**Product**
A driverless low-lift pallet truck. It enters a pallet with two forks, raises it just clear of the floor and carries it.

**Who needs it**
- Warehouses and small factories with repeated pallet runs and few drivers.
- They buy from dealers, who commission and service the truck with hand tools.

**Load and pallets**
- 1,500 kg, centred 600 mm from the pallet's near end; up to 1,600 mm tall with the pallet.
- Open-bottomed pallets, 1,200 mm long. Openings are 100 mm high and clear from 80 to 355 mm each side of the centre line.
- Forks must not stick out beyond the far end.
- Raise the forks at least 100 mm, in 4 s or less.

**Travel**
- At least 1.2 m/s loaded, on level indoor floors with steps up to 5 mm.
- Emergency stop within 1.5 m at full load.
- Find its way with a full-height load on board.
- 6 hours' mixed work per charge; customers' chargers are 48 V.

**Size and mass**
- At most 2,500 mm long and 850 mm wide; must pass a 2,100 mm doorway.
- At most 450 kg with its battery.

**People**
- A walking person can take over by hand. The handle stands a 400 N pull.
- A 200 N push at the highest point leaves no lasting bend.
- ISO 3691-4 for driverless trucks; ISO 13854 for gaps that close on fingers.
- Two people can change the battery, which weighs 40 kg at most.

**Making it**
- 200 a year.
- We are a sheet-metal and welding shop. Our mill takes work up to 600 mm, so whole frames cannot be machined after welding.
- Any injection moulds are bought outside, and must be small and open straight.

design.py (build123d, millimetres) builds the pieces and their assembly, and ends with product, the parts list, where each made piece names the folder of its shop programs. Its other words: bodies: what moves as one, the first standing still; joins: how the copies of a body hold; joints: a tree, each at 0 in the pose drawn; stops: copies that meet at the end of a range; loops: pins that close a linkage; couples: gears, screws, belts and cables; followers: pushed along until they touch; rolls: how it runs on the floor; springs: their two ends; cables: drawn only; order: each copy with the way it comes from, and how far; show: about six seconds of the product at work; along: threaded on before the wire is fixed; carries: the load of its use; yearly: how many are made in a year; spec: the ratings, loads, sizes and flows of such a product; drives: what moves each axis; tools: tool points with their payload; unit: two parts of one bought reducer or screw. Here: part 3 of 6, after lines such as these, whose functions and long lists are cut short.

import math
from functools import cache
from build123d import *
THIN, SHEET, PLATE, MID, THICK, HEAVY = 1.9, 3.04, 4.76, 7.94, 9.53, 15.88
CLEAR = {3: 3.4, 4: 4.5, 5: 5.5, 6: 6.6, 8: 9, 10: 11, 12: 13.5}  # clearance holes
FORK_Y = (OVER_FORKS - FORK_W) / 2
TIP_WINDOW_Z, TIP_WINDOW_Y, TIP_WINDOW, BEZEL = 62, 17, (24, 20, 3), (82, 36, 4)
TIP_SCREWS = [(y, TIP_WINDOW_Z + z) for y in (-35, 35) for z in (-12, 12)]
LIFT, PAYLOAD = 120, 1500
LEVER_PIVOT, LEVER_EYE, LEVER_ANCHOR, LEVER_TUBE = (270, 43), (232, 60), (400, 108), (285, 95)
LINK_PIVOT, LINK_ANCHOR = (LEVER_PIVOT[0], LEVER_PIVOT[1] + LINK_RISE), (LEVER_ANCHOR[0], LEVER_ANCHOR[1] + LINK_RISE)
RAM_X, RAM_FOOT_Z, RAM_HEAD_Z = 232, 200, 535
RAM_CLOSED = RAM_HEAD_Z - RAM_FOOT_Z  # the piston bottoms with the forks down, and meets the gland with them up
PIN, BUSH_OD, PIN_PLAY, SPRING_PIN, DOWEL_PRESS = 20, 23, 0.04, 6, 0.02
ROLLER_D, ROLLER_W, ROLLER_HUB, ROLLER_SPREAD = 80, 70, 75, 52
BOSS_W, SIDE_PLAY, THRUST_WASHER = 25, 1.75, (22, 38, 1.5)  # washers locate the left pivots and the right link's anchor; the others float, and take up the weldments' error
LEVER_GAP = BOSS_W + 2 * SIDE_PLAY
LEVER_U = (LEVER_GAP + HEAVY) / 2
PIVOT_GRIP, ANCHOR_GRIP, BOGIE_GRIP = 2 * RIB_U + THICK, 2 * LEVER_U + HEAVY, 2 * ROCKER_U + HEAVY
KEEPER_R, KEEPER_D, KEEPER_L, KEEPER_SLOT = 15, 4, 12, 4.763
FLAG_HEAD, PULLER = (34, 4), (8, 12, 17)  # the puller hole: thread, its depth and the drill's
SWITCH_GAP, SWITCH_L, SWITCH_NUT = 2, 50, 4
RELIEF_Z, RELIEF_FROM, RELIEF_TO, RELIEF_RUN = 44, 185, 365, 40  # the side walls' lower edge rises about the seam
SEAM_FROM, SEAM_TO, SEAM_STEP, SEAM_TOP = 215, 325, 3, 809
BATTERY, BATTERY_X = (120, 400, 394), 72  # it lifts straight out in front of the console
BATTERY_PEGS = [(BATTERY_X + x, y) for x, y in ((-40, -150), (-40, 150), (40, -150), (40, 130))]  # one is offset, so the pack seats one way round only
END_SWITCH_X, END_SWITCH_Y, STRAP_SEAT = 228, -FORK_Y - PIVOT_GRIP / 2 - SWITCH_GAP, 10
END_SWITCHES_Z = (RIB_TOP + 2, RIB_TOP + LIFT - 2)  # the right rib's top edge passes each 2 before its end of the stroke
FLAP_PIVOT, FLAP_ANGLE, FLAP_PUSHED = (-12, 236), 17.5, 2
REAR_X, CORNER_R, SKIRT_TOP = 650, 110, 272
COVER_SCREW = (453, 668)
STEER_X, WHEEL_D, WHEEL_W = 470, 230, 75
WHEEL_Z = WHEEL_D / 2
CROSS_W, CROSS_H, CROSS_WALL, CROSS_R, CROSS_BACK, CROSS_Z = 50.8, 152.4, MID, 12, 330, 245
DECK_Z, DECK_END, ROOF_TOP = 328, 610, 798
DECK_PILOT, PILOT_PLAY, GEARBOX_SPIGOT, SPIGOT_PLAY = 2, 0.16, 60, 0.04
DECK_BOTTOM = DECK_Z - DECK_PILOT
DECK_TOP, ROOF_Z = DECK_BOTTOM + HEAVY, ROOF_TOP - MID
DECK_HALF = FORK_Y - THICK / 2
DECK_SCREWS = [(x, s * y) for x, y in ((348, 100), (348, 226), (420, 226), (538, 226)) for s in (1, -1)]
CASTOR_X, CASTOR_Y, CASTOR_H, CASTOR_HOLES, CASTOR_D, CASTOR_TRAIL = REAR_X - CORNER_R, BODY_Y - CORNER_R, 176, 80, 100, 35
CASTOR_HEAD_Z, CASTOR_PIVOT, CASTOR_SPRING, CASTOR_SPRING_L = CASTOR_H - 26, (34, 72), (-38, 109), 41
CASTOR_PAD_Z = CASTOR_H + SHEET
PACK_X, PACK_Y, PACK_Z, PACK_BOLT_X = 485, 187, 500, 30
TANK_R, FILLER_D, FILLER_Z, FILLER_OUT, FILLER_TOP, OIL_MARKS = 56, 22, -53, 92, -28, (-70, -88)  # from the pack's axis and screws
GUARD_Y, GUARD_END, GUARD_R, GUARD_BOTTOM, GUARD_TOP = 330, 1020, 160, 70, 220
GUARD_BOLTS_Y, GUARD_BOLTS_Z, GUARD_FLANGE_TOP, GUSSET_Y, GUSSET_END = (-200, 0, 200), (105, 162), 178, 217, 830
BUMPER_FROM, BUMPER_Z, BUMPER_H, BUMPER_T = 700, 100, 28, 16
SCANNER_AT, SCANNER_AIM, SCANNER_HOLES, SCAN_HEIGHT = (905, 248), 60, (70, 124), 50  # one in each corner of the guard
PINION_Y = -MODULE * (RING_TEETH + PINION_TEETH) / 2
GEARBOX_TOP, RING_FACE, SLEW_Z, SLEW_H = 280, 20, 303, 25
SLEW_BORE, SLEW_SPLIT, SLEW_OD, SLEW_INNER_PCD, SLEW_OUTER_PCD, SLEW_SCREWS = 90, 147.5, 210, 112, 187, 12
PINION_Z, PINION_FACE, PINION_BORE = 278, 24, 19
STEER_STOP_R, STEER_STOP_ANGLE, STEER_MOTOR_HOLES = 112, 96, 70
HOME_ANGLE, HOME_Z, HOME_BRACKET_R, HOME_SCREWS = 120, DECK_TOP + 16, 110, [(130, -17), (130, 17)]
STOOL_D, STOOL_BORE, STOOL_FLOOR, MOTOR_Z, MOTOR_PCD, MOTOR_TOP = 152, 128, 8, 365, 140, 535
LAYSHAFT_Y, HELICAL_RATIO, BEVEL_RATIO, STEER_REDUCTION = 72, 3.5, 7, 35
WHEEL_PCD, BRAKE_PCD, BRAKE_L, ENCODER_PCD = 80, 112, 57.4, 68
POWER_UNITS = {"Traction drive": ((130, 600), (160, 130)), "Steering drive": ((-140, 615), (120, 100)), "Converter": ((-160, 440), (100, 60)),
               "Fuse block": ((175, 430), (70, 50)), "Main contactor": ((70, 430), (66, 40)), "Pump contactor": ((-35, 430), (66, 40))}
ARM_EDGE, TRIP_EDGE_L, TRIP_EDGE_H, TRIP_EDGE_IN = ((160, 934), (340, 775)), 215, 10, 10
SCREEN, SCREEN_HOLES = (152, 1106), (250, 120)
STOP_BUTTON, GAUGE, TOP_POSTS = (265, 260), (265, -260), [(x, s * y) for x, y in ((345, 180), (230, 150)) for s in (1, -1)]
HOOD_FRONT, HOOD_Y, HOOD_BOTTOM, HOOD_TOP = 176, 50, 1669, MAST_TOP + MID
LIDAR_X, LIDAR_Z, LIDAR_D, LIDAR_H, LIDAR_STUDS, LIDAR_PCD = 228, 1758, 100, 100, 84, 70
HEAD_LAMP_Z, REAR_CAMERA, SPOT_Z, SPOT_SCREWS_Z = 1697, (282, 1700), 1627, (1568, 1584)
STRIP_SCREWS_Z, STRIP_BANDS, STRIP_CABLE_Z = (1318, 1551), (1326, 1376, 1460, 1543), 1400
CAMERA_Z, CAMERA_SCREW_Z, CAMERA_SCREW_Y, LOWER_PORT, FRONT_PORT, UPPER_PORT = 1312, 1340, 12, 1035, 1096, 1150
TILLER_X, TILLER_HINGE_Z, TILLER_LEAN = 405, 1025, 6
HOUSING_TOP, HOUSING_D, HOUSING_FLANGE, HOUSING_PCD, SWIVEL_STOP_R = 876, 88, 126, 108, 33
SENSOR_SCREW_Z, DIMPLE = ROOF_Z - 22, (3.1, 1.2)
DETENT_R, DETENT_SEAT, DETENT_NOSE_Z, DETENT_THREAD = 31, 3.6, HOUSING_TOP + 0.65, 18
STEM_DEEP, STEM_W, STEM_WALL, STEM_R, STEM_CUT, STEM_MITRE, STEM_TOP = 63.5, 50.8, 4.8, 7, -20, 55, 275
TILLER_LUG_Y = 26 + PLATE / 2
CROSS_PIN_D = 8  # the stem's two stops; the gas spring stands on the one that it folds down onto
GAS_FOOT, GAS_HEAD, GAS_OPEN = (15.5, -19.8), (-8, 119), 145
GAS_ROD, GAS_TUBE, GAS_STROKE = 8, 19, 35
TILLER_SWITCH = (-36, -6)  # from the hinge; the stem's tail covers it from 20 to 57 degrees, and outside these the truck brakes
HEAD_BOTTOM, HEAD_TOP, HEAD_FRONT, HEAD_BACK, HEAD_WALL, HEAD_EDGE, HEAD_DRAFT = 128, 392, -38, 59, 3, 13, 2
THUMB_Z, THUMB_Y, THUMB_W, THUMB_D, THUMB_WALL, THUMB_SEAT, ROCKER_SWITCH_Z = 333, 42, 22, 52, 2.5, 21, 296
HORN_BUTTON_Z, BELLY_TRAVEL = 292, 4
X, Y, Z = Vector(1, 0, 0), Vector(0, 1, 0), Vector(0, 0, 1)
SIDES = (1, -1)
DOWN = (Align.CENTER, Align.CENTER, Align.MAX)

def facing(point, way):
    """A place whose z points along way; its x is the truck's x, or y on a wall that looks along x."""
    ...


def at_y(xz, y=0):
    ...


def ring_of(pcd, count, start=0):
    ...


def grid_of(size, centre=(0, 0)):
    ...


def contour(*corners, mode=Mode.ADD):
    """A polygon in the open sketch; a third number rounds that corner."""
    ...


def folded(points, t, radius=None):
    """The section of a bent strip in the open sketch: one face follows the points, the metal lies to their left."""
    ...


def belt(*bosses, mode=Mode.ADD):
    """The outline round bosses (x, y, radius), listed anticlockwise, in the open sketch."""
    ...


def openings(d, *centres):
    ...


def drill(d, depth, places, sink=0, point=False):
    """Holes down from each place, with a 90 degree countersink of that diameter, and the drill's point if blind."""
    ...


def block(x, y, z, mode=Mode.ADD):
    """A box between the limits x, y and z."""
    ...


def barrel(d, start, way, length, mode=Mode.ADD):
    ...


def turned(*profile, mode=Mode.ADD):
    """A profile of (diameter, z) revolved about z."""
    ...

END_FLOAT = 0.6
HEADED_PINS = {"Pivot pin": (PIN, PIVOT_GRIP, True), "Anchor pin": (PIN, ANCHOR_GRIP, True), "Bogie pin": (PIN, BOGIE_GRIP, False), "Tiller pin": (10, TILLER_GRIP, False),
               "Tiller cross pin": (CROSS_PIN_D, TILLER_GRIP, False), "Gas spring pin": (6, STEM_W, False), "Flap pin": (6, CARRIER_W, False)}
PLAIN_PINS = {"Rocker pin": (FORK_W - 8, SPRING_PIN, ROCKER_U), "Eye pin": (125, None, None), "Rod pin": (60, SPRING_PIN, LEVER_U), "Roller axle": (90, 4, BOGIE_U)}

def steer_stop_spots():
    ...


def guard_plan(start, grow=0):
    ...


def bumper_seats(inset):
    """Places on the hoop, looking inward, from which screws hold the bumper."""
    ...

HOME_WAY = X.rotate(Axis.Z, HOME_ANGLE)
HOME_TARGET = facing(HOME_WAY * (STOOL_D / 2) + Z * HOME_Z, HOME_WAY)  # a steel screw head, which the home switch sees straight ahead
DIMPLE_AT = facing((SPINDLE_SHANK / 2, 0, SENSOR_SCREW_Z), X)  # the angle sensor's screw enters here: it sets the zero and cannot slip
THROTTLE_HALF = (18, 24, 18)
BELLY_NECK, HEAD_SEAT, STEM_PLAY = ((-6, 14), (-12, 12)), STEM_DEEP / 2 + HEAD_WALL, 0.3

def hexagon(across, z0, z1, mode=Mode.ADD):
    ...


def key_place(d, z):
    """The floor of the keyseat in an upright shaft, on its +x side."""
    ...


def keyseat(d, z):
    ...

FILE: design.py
@cache
def make_roller_core():
    end = ROLLER_W / 2
    with BuildPart() as core:
        turned((47, -end), (62, -end), (62, end), (47, end), (47, end - 14), (41, end - 14), (41, 14 - end), (47, 14 - end))
    return core.part


@cache
def make_roller_bearings():
    end, hub = ROLLER_W / 2, ROLLER_HUB / 2
    half = [(27, end - 14), (47, end - 14), (47, end), (42, end), (42, end - 1), (28.6, end - 1), (28.6, hub), (PIN, hub)]
    with BuildPart() as bearings:
        turned(*half, *[(d, -z) for d, z in half[::-1]])
    return bearings.part


# ---------------------------------------------------------------- bought units

@cache
def make_castor_plate():
    with BuildPart() as plate:
        with BuildSketch(Plane.XY.offset(CASTOR_H)):
            RectangleRounded(100, 100, 10)
            openings(8, *grid_of((CASTOR_HOLES,) * 2))
        extrude(amount=-10)
        turned(*[(d, CASTOR_HEAD_Z + z) for d, z in ((0, 16), (72, 16), (72, 10), (24, 10), (24, 0), (40, 0), (40, -6), (0, -6))])
    return plate.part


@cache
def make_castor_fork():
    """The swivel head: its cheeks carry the swing arm, and the spring bears under its tail."""
    x, z = CASTOR_PIVOT
    with BuildPart() as fork:
        with BuildSketch(Plane.XZ):
            contour((-10, CASTOR_HEAD_Z + 5), (x - 14, z - 14, 12), (x + 16, z - 14, 12), (36, CASTOR_HEAD_Z + 5))
            openings(12.1, CASTOR_PIVOT)
        extrude(amount=35, both=True)
        block((-80, 80), (-29.05, 29.05), (0, CASTOR_H), Mode.SUBTRACT)
        with BuildSketch(Plane.XY.offset(CASTOR_HEAD_Z + 0.05)):
            with Locations((-5, 0)):
                RectangleRounded(100, 70, 8)
            openings(24.1, (0, 0))
        extrude(amount=9.9)
        barrel(12, (CASTOR_SPRING[0], 0, CASTOR_HEAD_Z + 1), -Z, 5)
    return fork.part


@cache
def make_castor_arm():
    (x, z), seat = CASTOR_PIVOT, CASTOR_SPRING[1]
    with BuildPart() as arm:
        with BuildSketch(Plane.XZ):
            contour((-54, 35, 13), (-22, 35, 13), (x + 14, z - 10, 10), (x + 14, z + 10, 10), (-20, seat), (-54, seat))
            openings(12, (-CASTOR_TRAIL, CASTOR_D / 2))
        extrude(amount=29, both=True)
        block((-80, 80), (-24, 24), (0, seat - 5), Mode.SUBTRACT)
        barrel(12, at_y(CASTOR_PIVOT, -35), Y, 70)
        barrel(12, at_y(CASTOR_SPRING), Z, 4)
    return arm.part


@cache
def make_castor_core():
    with BuildPart() as core:
        turned((18, -20), (30, -20), (30, -4), (72, -4), (72, -20), (82, -20), (82, 20), (72, 20), (72, 4), (30, 4), (30, 20), (18, 20))
    return core.part


@cache
def make_castor_bush():
    with BuildPart() as bush:
        turned((12, -22.5), (24, -22.5), (24, -20.1), (17.9, -20.1), (17.9, 20.1), (24, 20.1), (24, 22.5), (12, 22.5))
    return bush.part


@cache
def make_castor_cap():
    with BuildPart() as cap:
        turned((12, 22.5), (50, 22.5), (78, 20.5), (80, 21.5), (52, 24), (12, 24))
    return cap.part


@cache
def make_castor_bolt():
    with BuildPart() as bolt:
        barrel(12, (0, 0, -42), Z, 71)
        hexagon(18, 29, 36.5)
    return bolt.part


GEAR_ROOM = (243, 262)
BEVEL_R = 70
WHEEL_BEARINGS_Y, LAYSHAFT_BEARINGS_Z, WHEEL_FLANGE_Y = (33, 87), (192, 226), 8


@cache
def make_gearbox_housing():
    with BuildPart() as housing:
        with BuildSketch(Plane.XZ.offset(-42)):
            belt((0, WHEEL_Z, 80), (0, 200, 48))
        extrude(amount=-66)
        chamfer(housing.faces().sort_by(Axis.Y)[-1].edges(), 14)
        barrel(84, (0, 22, WHEEL_Z), Y, 22)
        barrel(62, (0, LAYSHAFT_Y + 1, 200), Z, 40)
        with BuildSketch(Plane.XY.offset(237)):
            belt((0, 0, 68), (0, LAYSHAFT_Y, 62))
        extrude(amount=GEARBOX_TOP - 237)
        barrel(69.94, (0, 0, GEARBOX_TOP), Z, 10)
        for d, y in ((36, 0), (116, LAYSHAFT_Y)):
            barrel(d, (0, y, GEAR_ROOM[0]), Z, GEAR_ROOM[1] - GEAR_ROOM[0], Mode.SUBTRACT)
        barrel(55, (0, 0, 264), Z, 13, Mode.SUBTRACT)
        barrel(32, (0, 0, 260), Z, 40, Mode.SUBTRACT)
        barrel(42, (0, LAYSHAFT_Y, 170), Z, 75, Mode.SUBTRACT)
        barrel(2 * BEVEL_R + 6, (0, 53, WHEEL_Z), Y, 32, Mode.SUBTRACT)
        barrel(62, (0, WHEEL_BEARINGS_Y[0], WHEEL_Z), Y, WHEEL_BEARINGS_Y[1] + 17 - WHEEL_BEARINGS_Y[0], Mode.SUBTRACT)
        barrel(47, (0, 22, WHEEL_Z), Y, 12, Mode.SUBTRACT)
        drill(8, 16, [Pos(x, y, GEARBOX_TOP) for x, y in ring_of(SLEW_INNER_PCD, SLEW_SCREWS)])
    return housing.part


@cache
def make_gearbox_input():
    """The gears inside the gearbox are drawn to their pitch surfaces"""
    with BuildPart() as shaft:
        pinion = 2 * LAYSHAFT_Y / (1 + HELICAL_RATIO) - 0.5
        turned((0, 245), (pinion, 245), (pinion, 263.95), (30, 263.95), (30, 277.05), (pinion, 277.05), (pinion, 279), (30, 279), (30, 358), (19, 358), (19, 316), (0, 316))
        block((0, 12.3), (-3, 3), (320, 358), Mode.SUBTRACT)
    return shaft.part


@cache
def make_gearbox_layshaft():
    wheel, tip = 2 * LAYSHAFT_Y * HELICAL_RATIO / (1 + HELICAL_RATIO) - 0.5, WHEEL_Z + BEVEL_R
    with BuildPart() as shaft:
        turned((0, tip - 20), (2 * (BEVEL_R - 20) / BEVEL_RATIO - 0.5, tip - 20), (2 * BEVEL_R / BEVEL_RATIO - 0.5, tip), (20, tip), (20, 245), (wheel, 245), (wheel, 261), (0, 261))
    return shaft.part


@cache
def make_gearbox_output():
    """Along z, which lies along the truck's y."""
    cone = lambda r: (2 * r, LAYSHAFT_Y - r / BEVEL_RATIO - 0.25)
    with BuildPart() as shaft:
        turned((0, -3), (43, -3), (44.95, -2), (44.95, WHEEL_FLANGE_Y), (106, WHEEL_FLANGE_Y), (106, 21), (30, 21), (30, 54), (2 * BEVEL_R, 54), cone(BEVEL_R), cone(BEVEL_R - 20), (96, 61), (30, 61), (30, 103), (0, 103))
        drill(12, 13, [Pos(x, y, 21) for x, y in ring_of(WHEEL_PCD, 5)])
    return shaft.part


@cache
def make_wheel_centre():
    end = WHEEL_W / 2
    with BuildPart() as centre:
        turned((45, -5), (162, -5), (168, -end), (180, -end), (180, end), (168, end), (162, WHEEL_FLANGE_Y), (45, WHEEL_FLANGE_Y))
        drill(CLEAR[12], 13, [Pos(x, y, WHEEL_FLANGE_Y) for x, y in ring_of(WHEEL_PCD, 5)])
    return centre.part


@cache
def make_slewing_inner():
    with BuildPart() as ring:
        turned((SLEW_BORE, 0), (SLEW_SPLIT - 0.5, 0), (SLEW_SPLIT - 0.5, SLEW_H), (SLEW_BORE, SLEW_H))
        with Locations((0, 0, SLEW_H / 2)):
            Torus(SLEW_SPLIT / 2, 6)  # the row of balls
        drill(CLEAR[8], SLEW_H, [Pos(x, y, SLEW_H) for x, y in ring_of(SLEW_INNER_PCD, SLEW_SCREWS)])
    return ring.part


@cache
def make_slewing_outer():
    with BuildPart() as ring:
        turned((SLEW_SPLIT + 0.5, 0), (SLEW_OD, 0), (SLEW_OD, SLEW_H), (SLEW_SPLIT + 0.5, SLEW_H))
        with Locations((0, 0, SLEW_H / 2)):
            Torus(SLEW_SPLIT / 2, 6.04, mode=Mode.SUBTRACT)
        drill(8, SLEW_H, [Pos(x, y, SLEW_H) for x, y in ring_of(SLEW_OUTER_PCD, SLEW_SCREWS, 15)])
    return ring.part


MOTOR_BEARINGS_Z, MOTOR_KEY_Z, BRAKE_KEY_Z = (MOTOR_Z + 2, MOTOR_TOP - 16), 340, MOTOR_TOP + 19
ENCODER_Z = MOTOR_TOP + BRAKE_L


@cache
def make_traction_case():
    with BuildPart() as case:
        turned((22, MOTOR_Z - 3), (STOOL_BORE - 0.1, MOTOR_Z - 3), (STOOL_BORE - 0.1, MOTOR_Z), (STOOL_D, MOTOR_Z), (STOOL_D, MOTOR_Z + 8), (124, MOTOR_Z + 8), (124, MOTOR_TOP - 20), (128, MOTOR_TOP - 20), (128, MOTOR_TOP),
               (22, MOTOR_TOP), (22, MOTOR_TOP - 2), (47, MOTOR_TOP - 2), (47, MOTOR_TOP - 20), (112, MOTOR_TOP - 20), (112, MOTOR_Z + 20), (47, MOTOR_Z + 20), (47, MOTOR_Z + 2), (22, MOTOR_Z + 2))
        block((-92, -58), (-22, 22), (455, 510))  # terminal box
        drill(CLEAR[6], 8, [Pos(x, y, MOTOR_Z + 8) for x, y in ring_of(MOTOR_PCD, 4, 45)])
        drill(6, 16, [Pos(x, y, MOTOR_TOP) for x, y in ring_of(BRAKE_PCD, 3, 90)])
    return case.part

@cache
def make_traction_stator():
    with BuildPart() as stator:
        turned((76, 392), (106, 392), (106, 410), (112, 410), (112, 490), (106, 490), (106, 508), (76, 508), (76, 490), (70, 490), (70, 410), (76, 410))
    return stator.part


@cache
def make_traction_rotor():
    with BuildPart() as rotor:
        turned((0, 322), (18.97, 322), (18.97, 361), (20, 361), (20, 410), (69, 410), (69, 490), (20, 490), (20, MOTOR_TOP + 32), (10, MOTOR_TOP + 32), (10, ENCODER_Z + 20), (0, ENCODER_Z + 20))
        keyseat(19, MOTOR_KEY_Z)
        keyseat(20, BRAKE_KEY_Z)
    return rotor.part


@cache
def make_brake_body():
    spots = ring_of(BRAKE_PCD, 3, 90)
    with BuildPart() as body:
        turned((35, 0), (128, 0), (128, 9), (35, 9))
        turned((35, 18.2), (127, 18.2), (127, 25.2), (128, 25.2), (128, BRAKE_L), (35, BRAKE_L))
        for x, y in spots:
            barrel(10, (x, y, 0), Z, 20)
        drill(6.4, BRAKE_L, [Pos(x, y, BRAKE_L) for x, y in spots])
        drill(3, 8, [Pos(x, y, BRAKE_L) for x, y in ring_of(ENCODER_PCD, 2)])
    return body.part


@cache
def make_brake_disc():
    with BuildPart() as disc:
        turned((20, 9.1), (100, 9.1), (100, 18.1), (34, 18.1), (34, 29), (20, 29))
        block((0, 12.8), (-3, 3), (9, 29), Mode.SUBTRACT)
    return disc.part


@cache
def make_encoder_case():
    with BuildPart() as case:
        turned((12, 0), (78, 0), (78, 2), (58, 2), (58, 28), (0, 28), (0, 22), (40, 22), (40, 6), (12, 6))
        drill(CLEAR[3], 2, [Pos(x, y, 2) for x, y in ring_of(ENCODER_PCD, 2)])
    return case.part


@cache
def make_encoder_disc():
    with BuildPart() as disc:
        turned((10, 7), (16, 7), (16, 14), (38, 14), (38, 16), (10, 16))
    return disc.part


STEER_KEY_Z = PINION_Z + PINION_FACE / 2


@cache
def make_steering_gearbox():
    with BuildPart() as case:
        with BuildSketch():
            RectangleRounded(86, 86, 8)
            openings(CLEAR[6], *grid_of((STEER_MOTOR_HOLES,) * 2))
        extrude(amount=8)
        turned((0, -10), (GEARBOX_SPIGOT, -10), (GEARBOX_SPIGOT, 0), (80, 0), (80, 96), (0, 96))
        turned((0, -10), (25.06, -10), (25.06, 30), (66, 30), (66, 86), (14, 86), (14, 96), (0, 96), mode=Mode.SUBTRACT)
    return case.part


@cache
def make_steering_shaft():
    low = PINION_Z - DECK_TOP
    with BuildPart() as shaft:
        turned((0, low + 0.5), (PINION_BORE - 0.02, low + 0.5), (PINION_BORE - 0.02, low + PINION_FACE), (25, low + PINION_FACE), (25, 30.1), (64, 30.1), (64, 70), (13, 70), (13, 45), (0, 45))
        keyseat(PINION_BORE, STEER_KEY_Z - DECK_TOP)
        drill(8, 17, [facing((0, 0, low + 0.5), -Z)])
    return shaft.part


@cache
def make_steering_motor():
    with BuildPart() as case:
        turned((12.06, 96), (80, 96), (80, 200), (70, 200), (66, 228), (0, 228), (0, 198), (12.06, 198), (12.06, 186), (41, 186), (41, 110), (12.06, 110))
        block((-14, 14), (-54, -36), (165, 195))  # sockets
    return case.part


@cache
def make_steering_rotor():
    with BuildPart() as rotor:
        turned((0, 46), (12, 46), (12, 111), (40, 111), (40, 185), (12, 185), (12, 197), (0, 197))
    return rotor.part


def ram_eye(x, neck):
    half = LEVER_GAP / 2 - 0.5
    barrel(40, (x, -half, 0), Y, 2 * half)
    block((x, x + neck), (-half, half), (-16, 16))
    barrel(BUSH_OD, (x, -half, 0), Y, 2 * half, Mode.SUBTRACT)


RAM_BORE, RAM_ROD, RAM_NECK, PISTON_L = 50, 30, 55, 32  # the long neck lets the lugs be deep
RAM_FLOOR = RAM_NECK + 18
PISTON_NOSE = 8  # the piston bottoms on the rod's end, and leaves the oil port open
RAM_PORTS = [facing((RAM_FLOOR + PISTON_NOSE / 2, -40, 0), -Y), Pos(RAM_FLOOR + LIFT + PISTON_L, 0, 40)]  # oil at the side, where a spanner reaches; air behind


@cache
def make_cylinder_barrel():
    with BuildPart() as tube:
        barrel(RAM_BORE + 10, (RAM_NECK, 0, 0), X, LIFT + 115)
        chamfer(tube.edges().filter_by(GeomType.CIRCLE), 2)
        with Locations(*RAM_PORTS):
            Cylinder(10.6, 14, align=DOWN)
        drill(13.2, 12, RAM_PORTS)
        drill(6, 20, RAM_PORTS)
        barrel(RAM_BORE, (RAM_FLOOR, 0, 0), X, LIFT + PISTON_L, Mode.SUBTRACT)
        barrel(RAM_ROD + 0.1, (RAM_FLOOR, 0, 0), X, RAM_CLOSED, Mode.SUBTRACT)
        ram_eye(0, RAM_NECK + 1)
    return tube.part


@cache
def make_cylinder_rod():
    with BuildPart() as rod:
        barrel(RAM_BORE - 0.1, (RAM_FLOOR + PISTON_NOSE, 0, 0), X, PISTON_L - PISTON_NOSE)
        barrel(RAM_ROD, (RAM_FLOOR, 0, 0), X, RAM_CLOSED - RAM_FLOOR - 28)
        ram_eye(RAM_CLOSED, -30)
    return rod.part


@cache
def make_hose_union():
    """G1/4, its thread down from z = 0."""
    with BuildPart() as union:
        Cylinder(6.6, 10, align=DOWN)
        hexagon(19, 0, 10)
        barrel(15, (0, 0, 10), Z, 25)
        barrel(6, (0, 0, -10), Z, 45, Mode.SUBTRACT)
    return union.part


@cache
def make_hose_elbow():
    """G1/4, its thread down from z = 0 and its nipple along x."""
    with BuildPart() as elbow:
        Cylinder(6.6, 10, align=DOWN)
        block((-9.5, 9.5), (-9.5, 9.5), (0, 28))
        barrel(15, (9, 0, 18), X, 32)
        barrel(6, (0, 0, -10), Z, 31, Mode.SUBTRACT)
        barrel(6, (0, 0, 18), X, 41, Mode.SUBTRACT)
    return elbow.part


@cache
def make_breather():
    with BuildPart() as plug:
        Cylinder(6.6, 10, align=DOWN)
        hexagon(17, 0, 10)
    return plug.part


@cache
def make_power_pack():
    """The power pack is drawn about its upright axis, at the height of its screws."""
    with BuildPart() as pump:
        block((-55, 55), (-55, DECK_HALF - PACK_Y), (-25, 25))
        barrel(32, (-55, -25, 0), -X, 55)  # lowering valve
        turned((0, -90), (50, -90), (50, -40), (104, -40), (106, -38), (106, -25), (0, -25))  # gear pump, and the spigot for the tank
        turned((0, -137), (44, -137), (44, -122), (12, -122), (12, -90), (0, -90))  # suction pipe and strainer
        turned((0, 25), (104, 25), (104, 40), (100, 40), (100, 175), (92, 188), (0, 188))  # motor
        for s in SIDES:
            barrel(10, (s * 22, 0, 188), Z, 14)
        drill(10, 18, [facing((s * PACK_BOLT_X, DECK_HALF - PACK_Y, 0), Y) for s in SIDES])
        drill(13.2, 12, [facing((-55, 22, 0), -X)])
    return pump.part


@cache
def make_pump_tank():
    """The oil shows through its wall, between two moulded marks; a lift draws it down by 30."""
    d = 2 * TANK_R
    with BuildPart() as tank:
        turned((0, -145), (d - 12, -145), (d, -135), (d, -25), (0, -25))
        for z in OIL_MARKS:
            barrel(d + 2, (0, 0, z), Z, 2)
        barrel(FILLER_D + 4, (0, 0, FILLER_Z), Y, TANK_R + 3)
        turned((0, -142), (d - 14, -142), (d - 6, -134), (d - 6, -25), (0, -25), mode=Mode.SUBTRACT)
        barrel(FILLER_D - 2, (0, 0, FILLER_Z), Y, TANK_R + 3, Mode.SUBTRACT)
    return tank.part


@cache
def make_filler_neck():
    """It opens into the tank's air space, and stands outside the rib, under the rear cover."""
    bore = FILLER_D - 6
    with BuildPart() as neck:
        barrel(FILLER_D - 2, (0, TANK_R - 5, FILLER_Z), Y, 8)
        barrel(FILLER_D, (0, TANK_R + 3, FILLER_Z), Y, FILLER_OUT - TANK_R - 3)
        barrel(FILLER_D + 6, (0, FILLER_OUT, FILLER_TOP), -Z, FILLER_TOP - FILLER_Z + 14)
        barrel(bore, (0, 0, FILLER_Z), Y, FILLER_OUT, Mode.SUBTRACT)
        barrel(FILLER_D, (0, FILLER_OUT, FILLER_TOP), -Z, FILLER_TOP - FILLER_Z + 9, Mode.SUBTRACT)
    return neck.part


@cache
def make_filler_cap():
    with BuildPart() as cap:
        turned((6, -10), (FILLER_D - 1.5, -10), (FILLER_D, -9), (FILLER_D, 0), (32, 0), (32, 11), (28, 14), (0, 14), (0, 9), (6, 9))
        barrel(3, (-16, 0, 6), X, 32, Mode.SUBTRACT)  # air passes its filter here
    return cap.part


@cache
def boxed_unit(w, h, deep, holes, d=5, fins=0):
    """A cased unit on z = 0 with a screw flange at each end of x, or of y if its holes say so."""
    with BuildPart() as unit:
        with BuildSketch():
            RectangleRounded(max(w, holes[0] + 3 * d), max(h, holes[1] + 3 * d), 4)
            openings(CLEAR[d], *grid_of(holes))
        extrude(amount=4)
        with BuildSketch():
            RectangleRounded(w, h, 5)
        extrude(amount=deep)
        chamfer(unit.faces().sort_by(Axis.Z)[-1].edges(), 2)
        for k in range(fins):
            x = (k - (fins - 1) / 2) * (w - 16) / fins
            block((x - 2, x + 2), (-h, h), (deep - 7, deep), Mode.SUBTRACT)
    return unit.part


def power_unit(name, deep, fins=0):
    w, h = POWER_UNITS[name][1]
    return boxed_unit(w - 16, h + 10, deep, (w, h), 5, fins)


@cache
def make_battery():
    w, long, high = BATTERY
    with BuildPart() as pack:
        with BuildSketch():
            RectangleRounded(w, long, 8)
        extrude(amount=high)
        for x, y in BATTERY_PEGS:
            barrel(12, (x - BATTERY_X, y, 0), -Z, 8)
        block((-30, 30), (long / 2, long / 2 + 22), (340, 390))  # sockets
        block((-30, 30), (-long / 2 - 22, -long / 2), (340, 390))
        with BuildSketch(Plane.YZ.offset(-10)):
            with Locations(*[(s * 110, high) for s in SIDES]):
                RectangleRounded(130, 64, 14)
                RectangleRounded(106, 44, 6, mode=Mode.SUBTRACT)
        extrude(amount=20)  # two handles, for two people or a hoist
    return pack.part


@cache
def panel_unit(hole, face, high, deep):
    """A round unit that goes through a panel: its face on z = 0, its threaded body below."""
    with BuildPart() as unit:
        turned((0, -deep), (hole, -deep), (hole, 0), (face, 0), (face, 0.6 * high), (face - high, high), (0, high))
    return unit.part


@cache
def make_isolator():
    with BuildPart() as switch:
        add(panel_unit(42, 58, 5, 40))
        with BuildSketch(Plane.XY.offset(5)):
            SlotOverall(46, 12)
        extrude(amount=12)
    return switch.part


@cache
def trip_edge(length):
    """Along x, its adhesive back on z = 0."""
    with BuildPart() as edge:
        with BuildSketch(Plane.YZ):
            contour((-MID / 2, 0), (MID / 2, 0), (MID / 2, TRIP_EDGE_H, 3), (-MID / 2, TRIP_EDGE_H, 3))
        extrude(amount=length)
    return edge.part


@cache
def make_stop_body():
    with BuildPart() as body:
        turned((0, -13), (21, -13), (22, -12), (22, -11.5), (21, -11.5), (21, -10), (22, -10), (22, 0), (29.5, 0), (29.5, 22), (18.3, 22), (18.3, 8), (0, 8))
    return body.part


@cache
def make_stop_head():
    with BuildPart() as head:
        turned((0, 14), (18, 14), (18, 28), (30, 28), (32, 42), (40, 45), (40, 53), (34, 56), (0, 56))
    return head.part


@cache
def make_stop_contacts():
    with BuildPart() as contacts:
        block((-10, 10), (-19, 19), (-47, -13))
        for s in SIDES:  # two arms clip into the button's groove
            with BuildSketch(Plane.XZ):
                contour(*[(s * x, z) for x, z in ((10, -33), (12.5, -33), (12.5, -10), (11, -10), (10.5, -11.5), (11.05, -11.5), (11.05, -30), (10, -30))][::s])
            extrude(amount=3, both=True)
    return contacts.part


@cache
def make_proximity_switch():
    """M12 x 1, its sensing face on z = 0."""
    with BuildPart() as switch:
        turned((0, 0), (11, 0), (12, 0.5), (12, 44), (10, 44), (10, SWITCH_L), (0, SWITCH_L))
    return switch.part


@cache
def make_tip_sensor():
    with BuildPart() as sensor:
        block((0, 36), (-40, 40), (40, 79))
        for s in SIDES:
            block((-3, 0), (s * TIP_WINDOW_Y - 10, s * TIP_WINDOW_Y + 10), (TIP_WINDOW_Z - 8, TIP_WINDOW_Z + 8))
        drill(4, 10, [facing((0, y, z), -X) for y, z in TIP_SCREWS])
    return sensor.part


@cache
def make_bumper():
    with BuildPart() as strip:
        with BuildSketch(Plane.XY.offset(BUMPER_Z - BUMPER_H / 2)):
            folded(guard_plan(BUMPER_FROM, BUMPER_T), BUMPER_T, GUARD_R)
        extrude(amount=BUMPER_H)
        chamfer([e for e in strip.edges() if e.length > 30 and (abs(e.position_at(0.5).Y) > GUARD_Y + 10 or e.position_at(0.5).X > GUARD_END + 10 or e.geom_type == GeomType.CIRCLE and e.radius > GUARD_R + 10)], 6)
        drill(5, 9, bumper_seats(0))
    return strip.part


@cache
def make_scanner():
    with BuildPart() as scanner:
        add(boxed_unit(100, 104, SCAN_HEIGHT - 16, SCANNER_HOLES))
        turned((0, SCAN_HEIGHT - 16), (66, SCAN_HEIGHT - 16), (86, SCAN_HEIGHT + 20), (86, 80), (0, 80))
    return scanner.part


@cache
def make_screen():
    """Its bezel stands on z = 0, outside the console."""
    with BuildPart() as screen:
        with BuildSketch():
            RectangleRounded(SCREEN_HOLES[0] + 14, 168, 8)
            openings(CLEAR[4], *grid_of(SCREEN_HOLES))
        extrude(amount=5)
        block((-118, 118), (-73, 73), (-28, 0))
        block((-111, 111), (-63, 63), (4, 5), Mode.SUBTRACT)
    return screen.part


@cache
def make_lidar_base():
    with BuildPart() as base:
        turned((0, 0), (LIDAR_D, 0), (LIDAR_D, 24), (80, 24), (80, LIDAR_H - 5), (LIDAR_D, LIDAR_H - 5), (LIDAR_D, LIDAR_H - 2), (LIDAR_D - 4, LIDAR_H), (0, LIDAR_H))
        drill(4, 8, [facing((x, y, 0), -Z) for x, y in ring_of(LIDAR_PCD, 3)])
    return base.part


@cache
def make_rear_camera():
    with BuildPart() as camera:
        with BuildSketch(Plane.XZ):
            RectangleRounded(24, 40, 5)
        extrude(amount=HOOD_Y - THIN, both=True)
        for y in (-25, 0, 25):
            barrel(12, (11, y, 0), X, 2, Mode.SUBTRACT)
        drill(4, 8, [facing((0, s * (HOOD_Y - THIN), 0), Y * s) for s in SIDES])
    return camera.part


@cache
def make_spot_lamp():
    """From the mast's rear face."""
    aim = Vector(1, 0, -0.6).normalized()
    with BuildPart() as lamp:
        block((0, 4), (-16, 16), (SPOT_SCREWS_Z[0] - 8, 1662))
        block((0, 52), (-9, 9), (1652, 1662))
        block((0, 25), (-6, 6), (SPOT_Z - 6, SPOT_Z + 6))
        with Locations((48, 0, SPOT_Z)):
            Sphere(31)
        barrel(70, Vector(48, 0, SPOT_Z) + aim * 22, aim, 20, Mode.SUBTRACT)
        drill(CLEAR[4], 4, [facing((4, 0, z), X) for z in SPOT_SCREWS_Z])
    return lamp.part


@cache
def make_strip_base():
    """From the mast's side face, which lies on y = 0."""
    with BuildPart() as base:
        block((-20, 20), (0, 3), (STRIP_SCREWS_Z[0] - 7, STRIP_SCREWS_Z[1] + 7))
        drill(CLEAR[4], 3, [facing((0, 3, z), Y) for z in STRIP_SCREWS_Z])
    return base.part


@cache
def strip_lens(band):
    with BuildPart() as lens:
        with BuildSketch(Plane.XY.offset(STRIP_BANDS[band])):
            contour((-24, 3), (24, 3), (24, 22, 8), (-24, 22, 8))
        extrude(amount=STRIP_BANDS[band + 1] - STRIP_BANDS[band])
    return lens.part


@cache
def make_camera_body():
    """From the mast's front face."""
    with BuildPart() as body:
        block((-50, 0), (-26, 26), (CAMERA_Z - 19, CAMERA_Z + 17))
        chamfer(body.edges().filter_by(Axis.X), 4)
        block((-4, 0), (-19, 19), (CAMERA_Z, CAMERA_SCREW_Z + 8))
        block((-66, -45), (-15, 15), (CAMERA_Z - 21, CAMERA_Z - 15))
        barrel(44, (-62, 0, CAMERA_Z - 19), -Z, 6)
        with Locations((-62, 0, CAMERA_Z - 21)):
            Sphere(21, arc_size1=-90, arc_size2=-10, align=None)  # the dome looks at the floor
        drill(CLEAR[4], 4, [facing((-4, s * CAMERA_SCREW_Y, CAMERA_SCREW_Z), -X) for s in SIDES])
    return body.part


@cache
def make_camera_head():
    with BuildPart() as head:
        block((-82, -50), (-22, 22), (CAMERA_Z - 15, CAMERA_Z + 15))
        fillet(head.edges().filter_by(Axis.X), 5)
        for s in SIDES:
            barrel(12, (-82, s * 11, CAMERA_Z), X, 2, Mode.SUBTRACT)
    return head.part


@cache
def make_angle_sensor():
    with BuildPart() as sensor:
        with BuildSketch():
            SlotOverall(94, 20, rotation=90)
            openings(CLEAR[4], (0, -40), (0, 40))
        extrude(amount=-4)
        Cylinder(31, 18, align=DOWN)
        Cylinder(17.1, 18, align=DOWN, mode=Mode.SUBTRACT)
    return sensor.part


def gas_eye(x, way, pin):
    barrel(2 * pin, (x, -3, 0), Y, 6)
    block((x, x + way * 16.5), (-3, 3), (-4.8, 4.8))
    barrel(pin + 0.1, (x, -3, 0), Y, 6, Mode.SUBTRACT)


@cache
def make_gas_tube():
    with BuildPart() as tube:
        barrel(GAS_TUBE, (16, 0, 0), X, 70)
        barrel(GAS_ROD + 0.2, (22, 0, 0), X, 64, Mode.SUBTRACT)
        gas_eye(0, 1, 6)
    return tube.part


@cache
def make_gas_rod():
    with BuildPart() as rod:
        barrel(GAS_ROD, (64, 0, 0), X, GAS_OPEN - 80)
        gas_eye(GAS_OPEN, -1, CROSS_PIN_D)
    return rod.part


@cache
def make_throttle_body():
    with BuildPart() as body:
        with Locations((0, 0, THUMB_Z)):
            Box(*[2 * half for half in THROTTLE_HALF])
        barrel(9.06, (0, -25, THUMB_Z), Y, 50, Mode.SUBTRACT)
    return body.part


@cache
def make_throttle_shaft():
    end = THUMB_Y + 18
    with BuildPart() as shaft:
        barrel(9, (0, -THUMB_Y, THUMB_Z), Y, 2 * THUMB_Y)
        block((-3, 3), (-end, end), (THUMB_Z - 3, THUMB_Z + 3))
        drill(3, 9, [facing((0, s * end, THUMB_Z), Y * s) for s in SIDES])
    return shaft.part


@cache
def make_lift_rocker():
    face, z = HEAD_FRONT, ROCKER_SWITCH_Z
    with BuildPart() as switch:
        with BuildSketch(Plane.XZ):
            contour((face, z - 19), (face, z + 19), (face - 9, z + 19, 2), (face - 6, z, 30), (face - 9, z - 19, 2))
        extrude(amount=28, both=True)
        block((face, face + 18), (-22, 22), (z - 12, z + 12))
        with BuildSketch(Plane.XY.offset(z)):  # barbs
            contour((face + HEAD_WALL, -22.7), (face + 9, -22), (face + 9, 22), (face + HEAD_WALL, 22.7))
        extrude(amount=4, both=True)
    return switch.part


@cache
def make_belly_switch():
    top, catch = HEAD_TOP, HEAD_TOP - HEAD_WALL - 0.4
    with BuildPart() as switch:
        block((-12, 22), (-18, 18), (top, top + 1))
        block(*BELLY_NECK, (top - 20, top))
        with BuildSketch(Plane.YZ.offset(2)):  # barbs
            contour((-12.8, catch), (-12, top - 10), (12, top - 10), (12.8, catch))
        extrude(amount=8)
        drill(10.06, 14, [Pos(4, 0, top + 1)])
    return switch.part


@cache
def make_belly_button():
    low = HEAD_TOP + 1 + BELLY_TRAVEL
    with BuildPart() as button:
        with BuildSketch(Plane.XZ):
            contour((-16, low), (41, low), (54, low - 30), (62, low - 30, 3), (54, low + 7, 20), (-8, low + 6, 5))
        extrude(amount=27, both=True)
        barrel(10, (4, 0, low), -Z, 14)
    return button.part


# ---------------------------------------------------------------- where each copy goes, in the order of assembly

PLACES, BODIES, JOINS = {}, {"drive frame": []}, []
HERE, STEER, TILLER = Pos(), Pos(STEER_X, 0, 0), Pos(TILLER_X, 0, 0)
FLAP = Pos(at_y(FLAP_PIVOT)) * Rot(0, FLAP_ANGLE, 0)
STEM = Pos(TILLER_X, 0, TILLER_HINGE_Z) * Rot(0, TILLER_LEAN, 0)
RAM = Location(Plane(origin=(RAM_X, 0, RAM_FOOT_Z), x_dir=Z, z_dir=X))
DETENT = facing((TILLER_X - DETENT_R, 0, DETENT_NOSE_Z), -Z)
PACK = Pos(PACK_X, PACK_Y, PACK_Z)
FORKS = {"left": 1, "right": -1}
DRIVE, LOAD = "drive frame", "load frame"


def listed(vector):
    return [round(v, 4) + 0 for v in Vector(vector)]


def axis_of(place, way=Z):
    return (place * Pos(way)).position - place.position


def in_stem(spot, y=0):
    return (STEM * Pos(at_y(spot, y))).position


def newest(piece, count=1):
    return [f"{piece}-{k + 1}" for k in range(len(PLACES[piece]))][-count:]


def put(piece, body, *places):
    """Notes the places of some copies and the body that carries them, and gives their names."""
    PLACES.setdefault(piece, []).extend(places)
    BODIES.setdefault(body, []).extend(newest(piece, len(places)))
    return newest(piece, len(places))


def bring(copies, way, travel):
    """A step: straight from way, or, if travel lists moves, back along these."""
    return {"put": copies, "path": [listed(move) for move in travel]} if isinstance(travel, list) else {"put": copies, "from": listed(way), "travel": travel}


def fit(piece, body, places, travel, way=None, **joins):
    """The steps that bring copies in from way, or else each down its own z; weld=, press= and so on name what they are joined to."""
    names, ways = put(piece, body, *places), {}
    for name, place in zip(names, places):
        ways.setdefault(tuple(listed(way or axis_of(place))), []).append(name)
    for kind, others in joins.items():
        JOINS.extend([name, others[k * len(others) // len(names)], kind] for k, name in enumerate(names))
    return [bring(copies, along, travel) for along, copies in ways.items()]


def first(piece, body, place=HERE):
    return {"put": put(piece, body, place)}


def unit(way, travel, *parts):
    """The parts of a bought unit, each as (piece, body, place, ...), in one step."""
    return bring([name for part in parts for name in put(*part)], way, travel)


def aside(name, steps, way, travel):
    return [{"group": name, "steps": steps}, bring([f"@{name}"], way, travel)]


def pinned(piece, body, heads, travel=None):
    """Headed pins down each place, and their circlips from the far side."""
    d, grip, _ = HEADED_PINS[piece]
    clips = [at * Pos(0, 0, -grip - END_FLOAT - 0.05) * Rot(180, 0, 0) for at in heads]
    steps = fit(piece, body, heads, travel or grip + 6)
    return steps + fit(f"Circlip {d}", body, clips, 6, **({"snap": newest(piece, len(heads))} if d == PIN else {}))


def keeper_steps(body, heads, hosts):
    """A spring pin for the notch in each flag pin's head."""
    return fit("Keeper pin", body, [at * Pos(-KEEPER_R, 0, FLAG_HEAD[1]) for at in heads], KEEPER_L, press=hosts)


def thrust_steps(body, spot, inner, way, travel, y=FORK_Y):
    """A thrust washer in the gap on each side of a pivot."""
    return fit("Thrust washer", body, [facing(at_y(spot, y + s * (inner + (SIDE_PLAY - THRUST_WASHER[2]) / 2)), Y * s) for s in SIDES], travel, way)


def anchor_head(spot, s=1, y=FORK_Y):
    return facing(at_y(spot, s * (y + ANCHOR_GRIP / 2)), Y * s)


def cross_pinned(piece, body, spot, y, way, holes, hosts, travel, nipples=()):
    """A plain pin from way, with any nipples already in it, and a spring pin through each end, driven in from the side that holes points to."""
    length, d, reach = PLAIN_PINS[piece]
    at = Location(Plane(origin=at_y(spot, y), x_dir=holes, z_dir=way))
    if nipples:
        pin = aside(f"{body} pin", [first(piece, body, at), *fit("Grease nipple M6", body, [at * seat for seat in nipples], 8)], way, length + 16)
    else:
        pin = fit(piece, body, [at], length + 16)
    return [*pin, *fit(f"Spring pin {d}", body, [at * facing((15, 0, s * reach), X) for s in SIDES], travel, press=hosts)]


def bushed(length, body, spot, ys, hosts, way=Y, kind="Bush"):
    return fit(f"{kind} {length}", body, [facing(at_y(spot, y) - way * (length / 2), way) for y in ys], length + 1, press=hosts)


def pair(u, middle=0):
    return [middle + s * u for s in SIDES]


def beside(ys, x=0, z=0):
    return [Pos(x, y, z) for y in ys]


def fourfold(u):
    return pair(u, FORK_Y) + pair(u, -FORK_Y)


def switch_steps(body, faces, seat, piece="Inductive switch", then=None):
    """Inductive switches, each screwed in to its gap and locked by a nut that lies seat behind its face; then gives the moves that bring it near."""
    way_in = lambda length: [axis_of(faces[0]) * length, *then] if then else length
    return [*fit(piece, body, faces, way_in(seat + 2)), *fit("Switch nut", body, [at * Pos(0, 0, seat) for at in faces], way_in(SWITCH_L - seat + 1))]


HOME_SWITCH = STEER * HOME_TARGET * Pos(0, 0, 6 + SWITCH_GAP)
END_SWITCHES = [facing((END_SWITCH_X, END_SWITCH_Y, z), -Y) for z in END_SWITCHES_Z]
TILLER_SWITCH_AT = Pos(TILLER_X, 0, TILLER_HINGE_Z) * facing(at_y(TILLER_SWITCH, STEM_W / 2 + SWITCH_GAP), Y)
RAM_FOOT, RAM_HEAD = [anchor_head((RAM_X, z), y=0) for z in (RAM_FOOT_Z, RAM_HEAD_Z)]


def drive_frame_steps():
    """The lugs and the anchor bosses are reamed before the shell closes them in; the finished deck goes in after coating."""
    ribs = ["Drive rib-1", "Drive rib-2"]
    anchors = [(spot, y) for y in pair(FORK_Y) for spot in (LEVER_ANCHOR, LINK_ANCHOR)]
    flipped = lambda at: [at, Pos(0, 0, 2 * at.position.Z) * Rot(180, 0, 0) * at]
    steps = [first("Cross beam", DRIVE, Pos(CROSS_BACK - CROSS_W / 2, 0, CROSS_Z + CROSS_H / 2)),
             *fit("Cylinder lug", DRIVE, beside(pair(LEVER_U)), 60, -X, weld=["Cross beam-1"]),
             *fit("Deck ledge", DRIVE, [Pos(0, 0, DECK_TOP)], 40, X, weld=["Cross beam-1"]),
             *[step for s in SIDES for step in fit("Drive rib", DRIVE, beside([s * FORK_Y]), 20, Y * s, weld=["Cross beam-1"])],
             *fit("Anchor boss", DRIVE, [facing(at_y(spot, y), Y) for spot, y in anchors], 30, weld=ribs),
             *fit("Castor pad", DRIVE, flipped(Pos(CASTOR_X, CASTOR_Y, CASTOR_PAD_Z + THICK / 2)), 120, X, weld=ribs),
             *fit("Cover bracket", DRIVE, flipped(Pos(0, 0, COVER_SCREW[1])), 60, X, weld=ribs),
             *fit("Top deck", DRIVE, [Pos(0, 0, ROOF_Z)], 40, Z, weld=["Drive rib-1"]),
             *fit("Switch strap", DRIVE, [Pos(END_SWITCH_X, END_SWITCH_Y - STRAP_SEAT - PLATE / 2, 0)], 60, -X, weld=["Top deck-1"]),
             *fit("Button bracket", DRIVE, [Pos(*STOP_BUTTON, 0)], 20, weld=["Top deck-1"]),
             *fit("Drive shell", DRIVE, [HERE], 380, X, weld=["Top deck-1"]),
             *fit("Seam strip", DRIVE, flipped(Pos(0, 0, (SEAM_TOP + RELIEF_Z) / 2)), 60, -X, weld=["Drive shell-1"]),
             *fit("Guard strip", DRIVE, [Pos(REAR_X - PLATE, 0, z) for z in GUARD_BOLTS_Z], 20, -X, weld=["Drive shell-1"])]
    JOINS.extend([a, b, "weld"] for k in (1, 2) for a, b in ((f"Castor pad-{k}", "Drive shell-1"), ("Deck ledge-1", f"Drive rib-{k}")))
    JOINS.append(["Top deck-1", "Drive rib-2", "weld"])
    for k, (spot, y) in enumerate(anchors):
        steps += bushed(25, DRIVE, spot, [y], [f"Anchor boss-{k + 1}"])
    return [*steps, *keeper_steps(DRIVE, [RAM_FOOT], ["Cylinder lug-1"]),
            *fit("Drive deck", DRIVE, [STEER * Pos(0, 0, DECK_BOTTOM)], 330, X), *fit("Sunk screw M8x25", DRIVE, [Pos(x, y, DECK_TOP + THICK) for x, y in DECK_SCREWS], 27),
            *fit("Inductive switch", DRIVE, END_SWITCHES, SWITCH_L, Y), *fit("Switch nut", DRIVE, [at * Pos(0, 0, STRAP_SEAT - SWITCH_NUT) for at in END_SWITCHES], STRAP_SEAT + 1, Y),
            *fit("Switch nut", DRIVE, [at * Pos(0, 0, STRAP_SEAT + PLATE) for at in END_SWITCHES], SWITCH_L - STRAP_SEAT - SWITCH_NUT)]


def castor_steps(side):
    at, fork, arm, wheel = Pos(CASTOR_X, FORKS[side] * CASTOR_Y, 0), f"{side} castor", f"{side} castor arm", f"{side} castor wheel"
    axle = at * facing((-CASTOR_TRAIL, 0, CASTOR_D / 2), Y)
    both = (axle, axle * Rot(180, 0, 0))
    return [*fit("Castor shim", DRIVE, [at * Pos(0, 0, CASTOR_H)], CASTOR_H, -Z),
            unit(-Z, CASTOR_H, ("Castor plate", DRIVE, at), ("Castor fork", fork, at), ("Castor spring", fork, at * Pos(at_y(CASTOR_SPRING))), ("Castor arm", arm, at),
                 ("Castor bolt", arm, axle), ("Castor nut", arm, both[1] * Pos(0, 0, 29)), ("Castor bush", arm, axle), ("Castor cap", arm, *both), ("Castor core", wheel, axle), ("Castor tyre", wheel, axle)),
            *fit("Cap screw M8x20", DRIVE, [at * Pos(x, y, CASTOR_PAD_Z + THICK) for x, y in grid_of((CASTOR_HOLES,) * 2)], 22)]


def tiller_bearing_steps():
    body, seats = "tiller spindle", [TILLER * Pos(0, 0, z) for z in (ROOF_TOP, HOUSING_TOP - 12)]
    spindle = [first("Tiller spindle", body, TILLER),
               *fit("Tiller lug", body, beside(pair(TILLER_LUG_Y), TILLER_X, TILLER_HINGE_Z), 20, Z, weld=["Tiller spindle-1"]),
               *fit("Tiller tab", body, beside([TILLER_LUG_Y + PLATE], TILLER_X, TILLER_HINGE_Z), 20, Y, weld=["Tiller lug-1"]),
               *fit("Dowel 6x20", body, [TILLER * facing((SWIVEL_STOP_R, 0, HOUSING_TOP + 15), -Z)], 20, press=["Tiller spindle-1"]),
               unit(-Z, 20, ("Plunger body", body, DETENT), ("Plunger ball", "detent ball", DETENT))]
    steps = [first("Tiller housing", DRIVE, TILLER),
             *[unit(way, 14, ("Tiller bearing outer", DRIVE, at), ("Tiller bearing inner", body, at)) for at, way in zip(seats, (-Z, Z))],
             *aside("spindle", spindle, Z, 110),
             *fit("Circlip 25", body, [TILLER * facing((0, 0, ROOF_TOP - 0.05), -Z)], 30, snap=["Tiller spindle-1"])]
    JOINS.extend([ring, "Tiller housing-1", "press"] for ring in newest("Tiller bearing outer", 2))
    JOINS.append(["Tiller bearing inner-2", "Tiller spindle-1", "press"])
    return [*aside("tiller bearing", steps, Z, 50),
            *[step for s in SIDES for step in fit("Cap screw M6x16", DRIVE, [TILLER * Pos(x, y, ROOF_TOP + 10) for x, y in ring_of(HOUSING_PCD, 4, 45) if y * s > 0], [Z * 20, Y * s * 30, Z * 250])],
            unit(-Z, 32, ("Angle sensor", DRIVE, TILLER * Pos(0, 0, ROOF_Z)), ("Angle sensor hub", body, TILLER * Pos(0, 0, ROOF_Z - 26))),
            *fit("Set screw M3x6", body, [TILLER * DIMPLE_AT * Pos(0, 0, 6 - DIMPLE[1] - 0.25)], 8),
            *fit("Cap screw M4x10", DRIVE, [TILLER * facing((0, y, ROOF_Z - 4), -Z) for y in pair(40)], 12)]

def drive_unit_steps():
    body, wheel, rotor, home = "drive unit", "drive wheel", "traction rotor", STEER * Rot(0, 0, HOME_ANGLE)
    axle, on_axis = STEER * facing((0, 0, WHEEL_Z), Y), lambda z: STEER * Pos(0, 0, z)
    gearbox = unit(Z, 0, ("Gearbox housing", body, STEER), ("Gearbox input", rotor, STEER), ("Input bearing", body, on_axis(264)),
                   ("Gearbox layshaft", "layshaft", STEER * Pos(0, LAYSHAFT_Y, 0)), ("Layshaft bearing", body, *[STEER * Pos(0, LAYSHAFT_Y, z) for z in LAYSHAFT_BEARINGS_Z]),
                   ("Gearbox output", wheel, axle), ("Wheel bearing", body, *[axle * Pos(0, 0, y) for y in WHEEL_BEARINGS_Y]), ("Wheel seal", body, axle * Pos(0, 0, 24)))
    stack = [{"put": gearbox["put"]},
             unit(-Y, 60, ("Wheel centre", wheel, axle), ("Drive tyre", wheel, axle)),
             *fit("Cap screw M12x25", wheel, [axle * facing((x, y, -5), -Z) for x, y in ring_of(WHEEL_PCD, 5)], 45),
             *fit("Ring gear", body, [STEER], 85),
             *fit("Dowel 8x40", body, [STEER * Pos(-STEER_STOP_R, 0, GEARBOX_TOP)], 42, press=["Ring gear-1"]),
             unit(Z, 60, ("Slewing ring inner", body, on_axis(SLEW_Z)), ("Slewing ring outer", DRIVE, on_axis(SLEW_Z))),
             *fit("Motor stool", body, [STEER], 40),
             *fit("Cap screw M8x70", body, [STEER * Pos(x, y, DECK_Z + STOOL_FLOOR) for x, y in ring_of(SLEW_INNER_PCD, SLEW_SCREWS)], 100)]
    motor = [{"put": unit(Z, 0, ("Traction motor case", body, STEER), ("Traction stator", body, STEER), ("Motor bearing", body, *map(on_axis, MOTOR_BEARINGS_Z)), ("Traction rotor", rotor, STEER))["put"]},
             *fit("Shaft key", rotor, [STEER * key_place(19, MOTOR_KEY_Z), STEER * key_place(20, BRAKE_KEY_Z)], 8),
             unit(Z, 80, ("Brake body", body, on_axis(MOTOR_TOP)), ("Brake disc", rotor, on_axis(MOTOR_TOP))),
             *fit("Cap screw M6x70", body, [STEER * Pos(x, y, ENCODER_Z) for x, y in ring_of(BRAKE_PCD, 3, 90)], 72),
             unit(Z, 25, ("Encoder case", body, on_axis(ENCODER_Z)), ("Encoder disc", rotor, on_axis(ENCODER_Z))),
             *fit("Cap screw M3x8", body, [STEER * Pos(x, y, ENCODER_Z + 2) for x, y in ring_of(ENCODER_PCD, 2)], 30)]
    JOINS.append(["Encoder disc-1", "Traction rotor-1", "press"])  # the encoder's own collar clamps it
    return [*fit("Dowel 8x40", DRIVE, [STEER * Pos(x, y, DECK_TOP - 40) for x, y in steer_stop_spots()], 42, press=["Drive deck-1"]),
            *aside("drive unit", stack, -Z, 370),
            *fit("Sunk screw M8x35", DRIVE, [STEER * Pos(x, y, DECK_TOP) for x, y in ring_of(SLEW_OUTER_PCD, SLEW_SCREWS, 15)], [Z * 80, X * 300]),
            *fit("Cap screw M6x12", body, [STEER * HOME_TARGET], [HOME_WAY * 14, Z * 80, X * 320]),
            *fit("Home bracket", DRIVE, [home], [Z * 80, X * 320]), *fit("Cap screw M5x12", DRIVE, [home * Pos(x, y, DECK_TOP + SHEET) for x, y in HOME_SCREWS], [Z * 80, X * 320]),
            *switch_steps(DRIVE, [HOME_SWITCH], HOME_BRACKET_R + SHEET - STOOL_D / 2 - 6 - SWITCH_GAP, then=[Z * 80, X * 320]),
            *aside("traction motor", motor, Z, [Z * 60, X * 300]),
            *fit("Cap screw M6x20", body, [STEER * Pos(x, y, MOTOR_Z + 8) for x, y in ring_of(MOTOR_PCD, 4, 45)], [Z * 290, X * 300])]


def steering_motor_steps():
    at, low = Pos(STEER_X, PINION_Y, DECK_TOP), facing((STEER_X, PINION_Y, PINION_Z), -Z)
    steps = [{"put": unit(Z, 0, ("Steering gearbox", DRIVE, at), ("Steering shaft", "pinion", at), ("Steering motor", DRIVE, at), ("Steering rotor", "steering rotor", at))["put"]},
             *fit("Shaft key", "pinion", [Pos(STEER_X, PINION_Y, 0) * key_place(PINION_BORE, STEER_KEY_Z)], 8),
             *fit("Pinion", "pinion", [Pos(STEER_X, PINION_Y, PINION_Z)], 30, -Z),
             *fit("Pinion washer", "pinion", [low], 5),
             *fit("Cap screw M8x16", "pinion", [low * Pos(0, 0, 2)], 18)]
    return [*aside("steering motor", steps, Z, [Z * 90, X * 250]),
            *fit("Cap screw M6x20", DRIVE, [at * Pos(x, y, 8) for x, y in grid_of((STEER_MOTOR_HOLES,) * 2)], [Z * 260, X * 250])]


PUMP_PORT = PACK * facing((-55, 22, 0), -X)
RAM_ELBOW = RAM * RAM_PORTS[0]


def hydraulic_steps():
    pack = [{"put": unit(Z, 0, ("Power pack", DRIVE, PACK), ("Oil tank", DRIVE, PACK))["put"]}, *fit("Hose union", DRIVE, [PUMP_PORT], 12)]
    ram = [{"put": unit(Z, 0, ("Cylinder barrel", "cylinder", RAM), ("Cylinder rod", "piston", RAM))["put"]},
           *bushed(25, "cylinder", (RAM_X, RAM_FOOT_Z), [0], ["Cylinder barrel-1"]), *bushed(25, "piston", (RAM_X, RAM_HEAD_Z), [0], ["Cylinder rod-1"]),
           *fit("Hose elbow", "cylinder", [RAM_ELBOW], 12),
           *fit("Breather", "cylinder", [RAM * RAM_PORTS[1]], 12)]
    JOINS.append(["Oil tank-1", "Power pack-1", "press"])  # it is sold on its O-ring, under a band clamp
    return [*aside("power pack", pack, X, 300),
            *fit("Cap screw M10x25", DRIVE, [facing((PACK_X + x, FORK_Y + THICK / 2, PACK_Z), Y) for x in pair(PACK_BOLT_X)], 27),
            *fit("Filler neck", DRIVE, [PACK], 30, Y, press=["Oil tank-1"]), *fit("Filler cap", DRIVE, [PACK * Pos(0, FILLER_OUT, FILLER_TOP)], 12),
            *aside("cylinder", ram, -X, 110),
            *pinned("Anchor pin", DRIVE, [RAM_FOOT])]


PIVOT_HEADS = [facing(at_y(spot, s * (FORK_Y - PIVOT_GRIP / 2)), -Y * s) for spot in (LEVER_PIVOT, LINK_PIVOT) for s in SIDES]
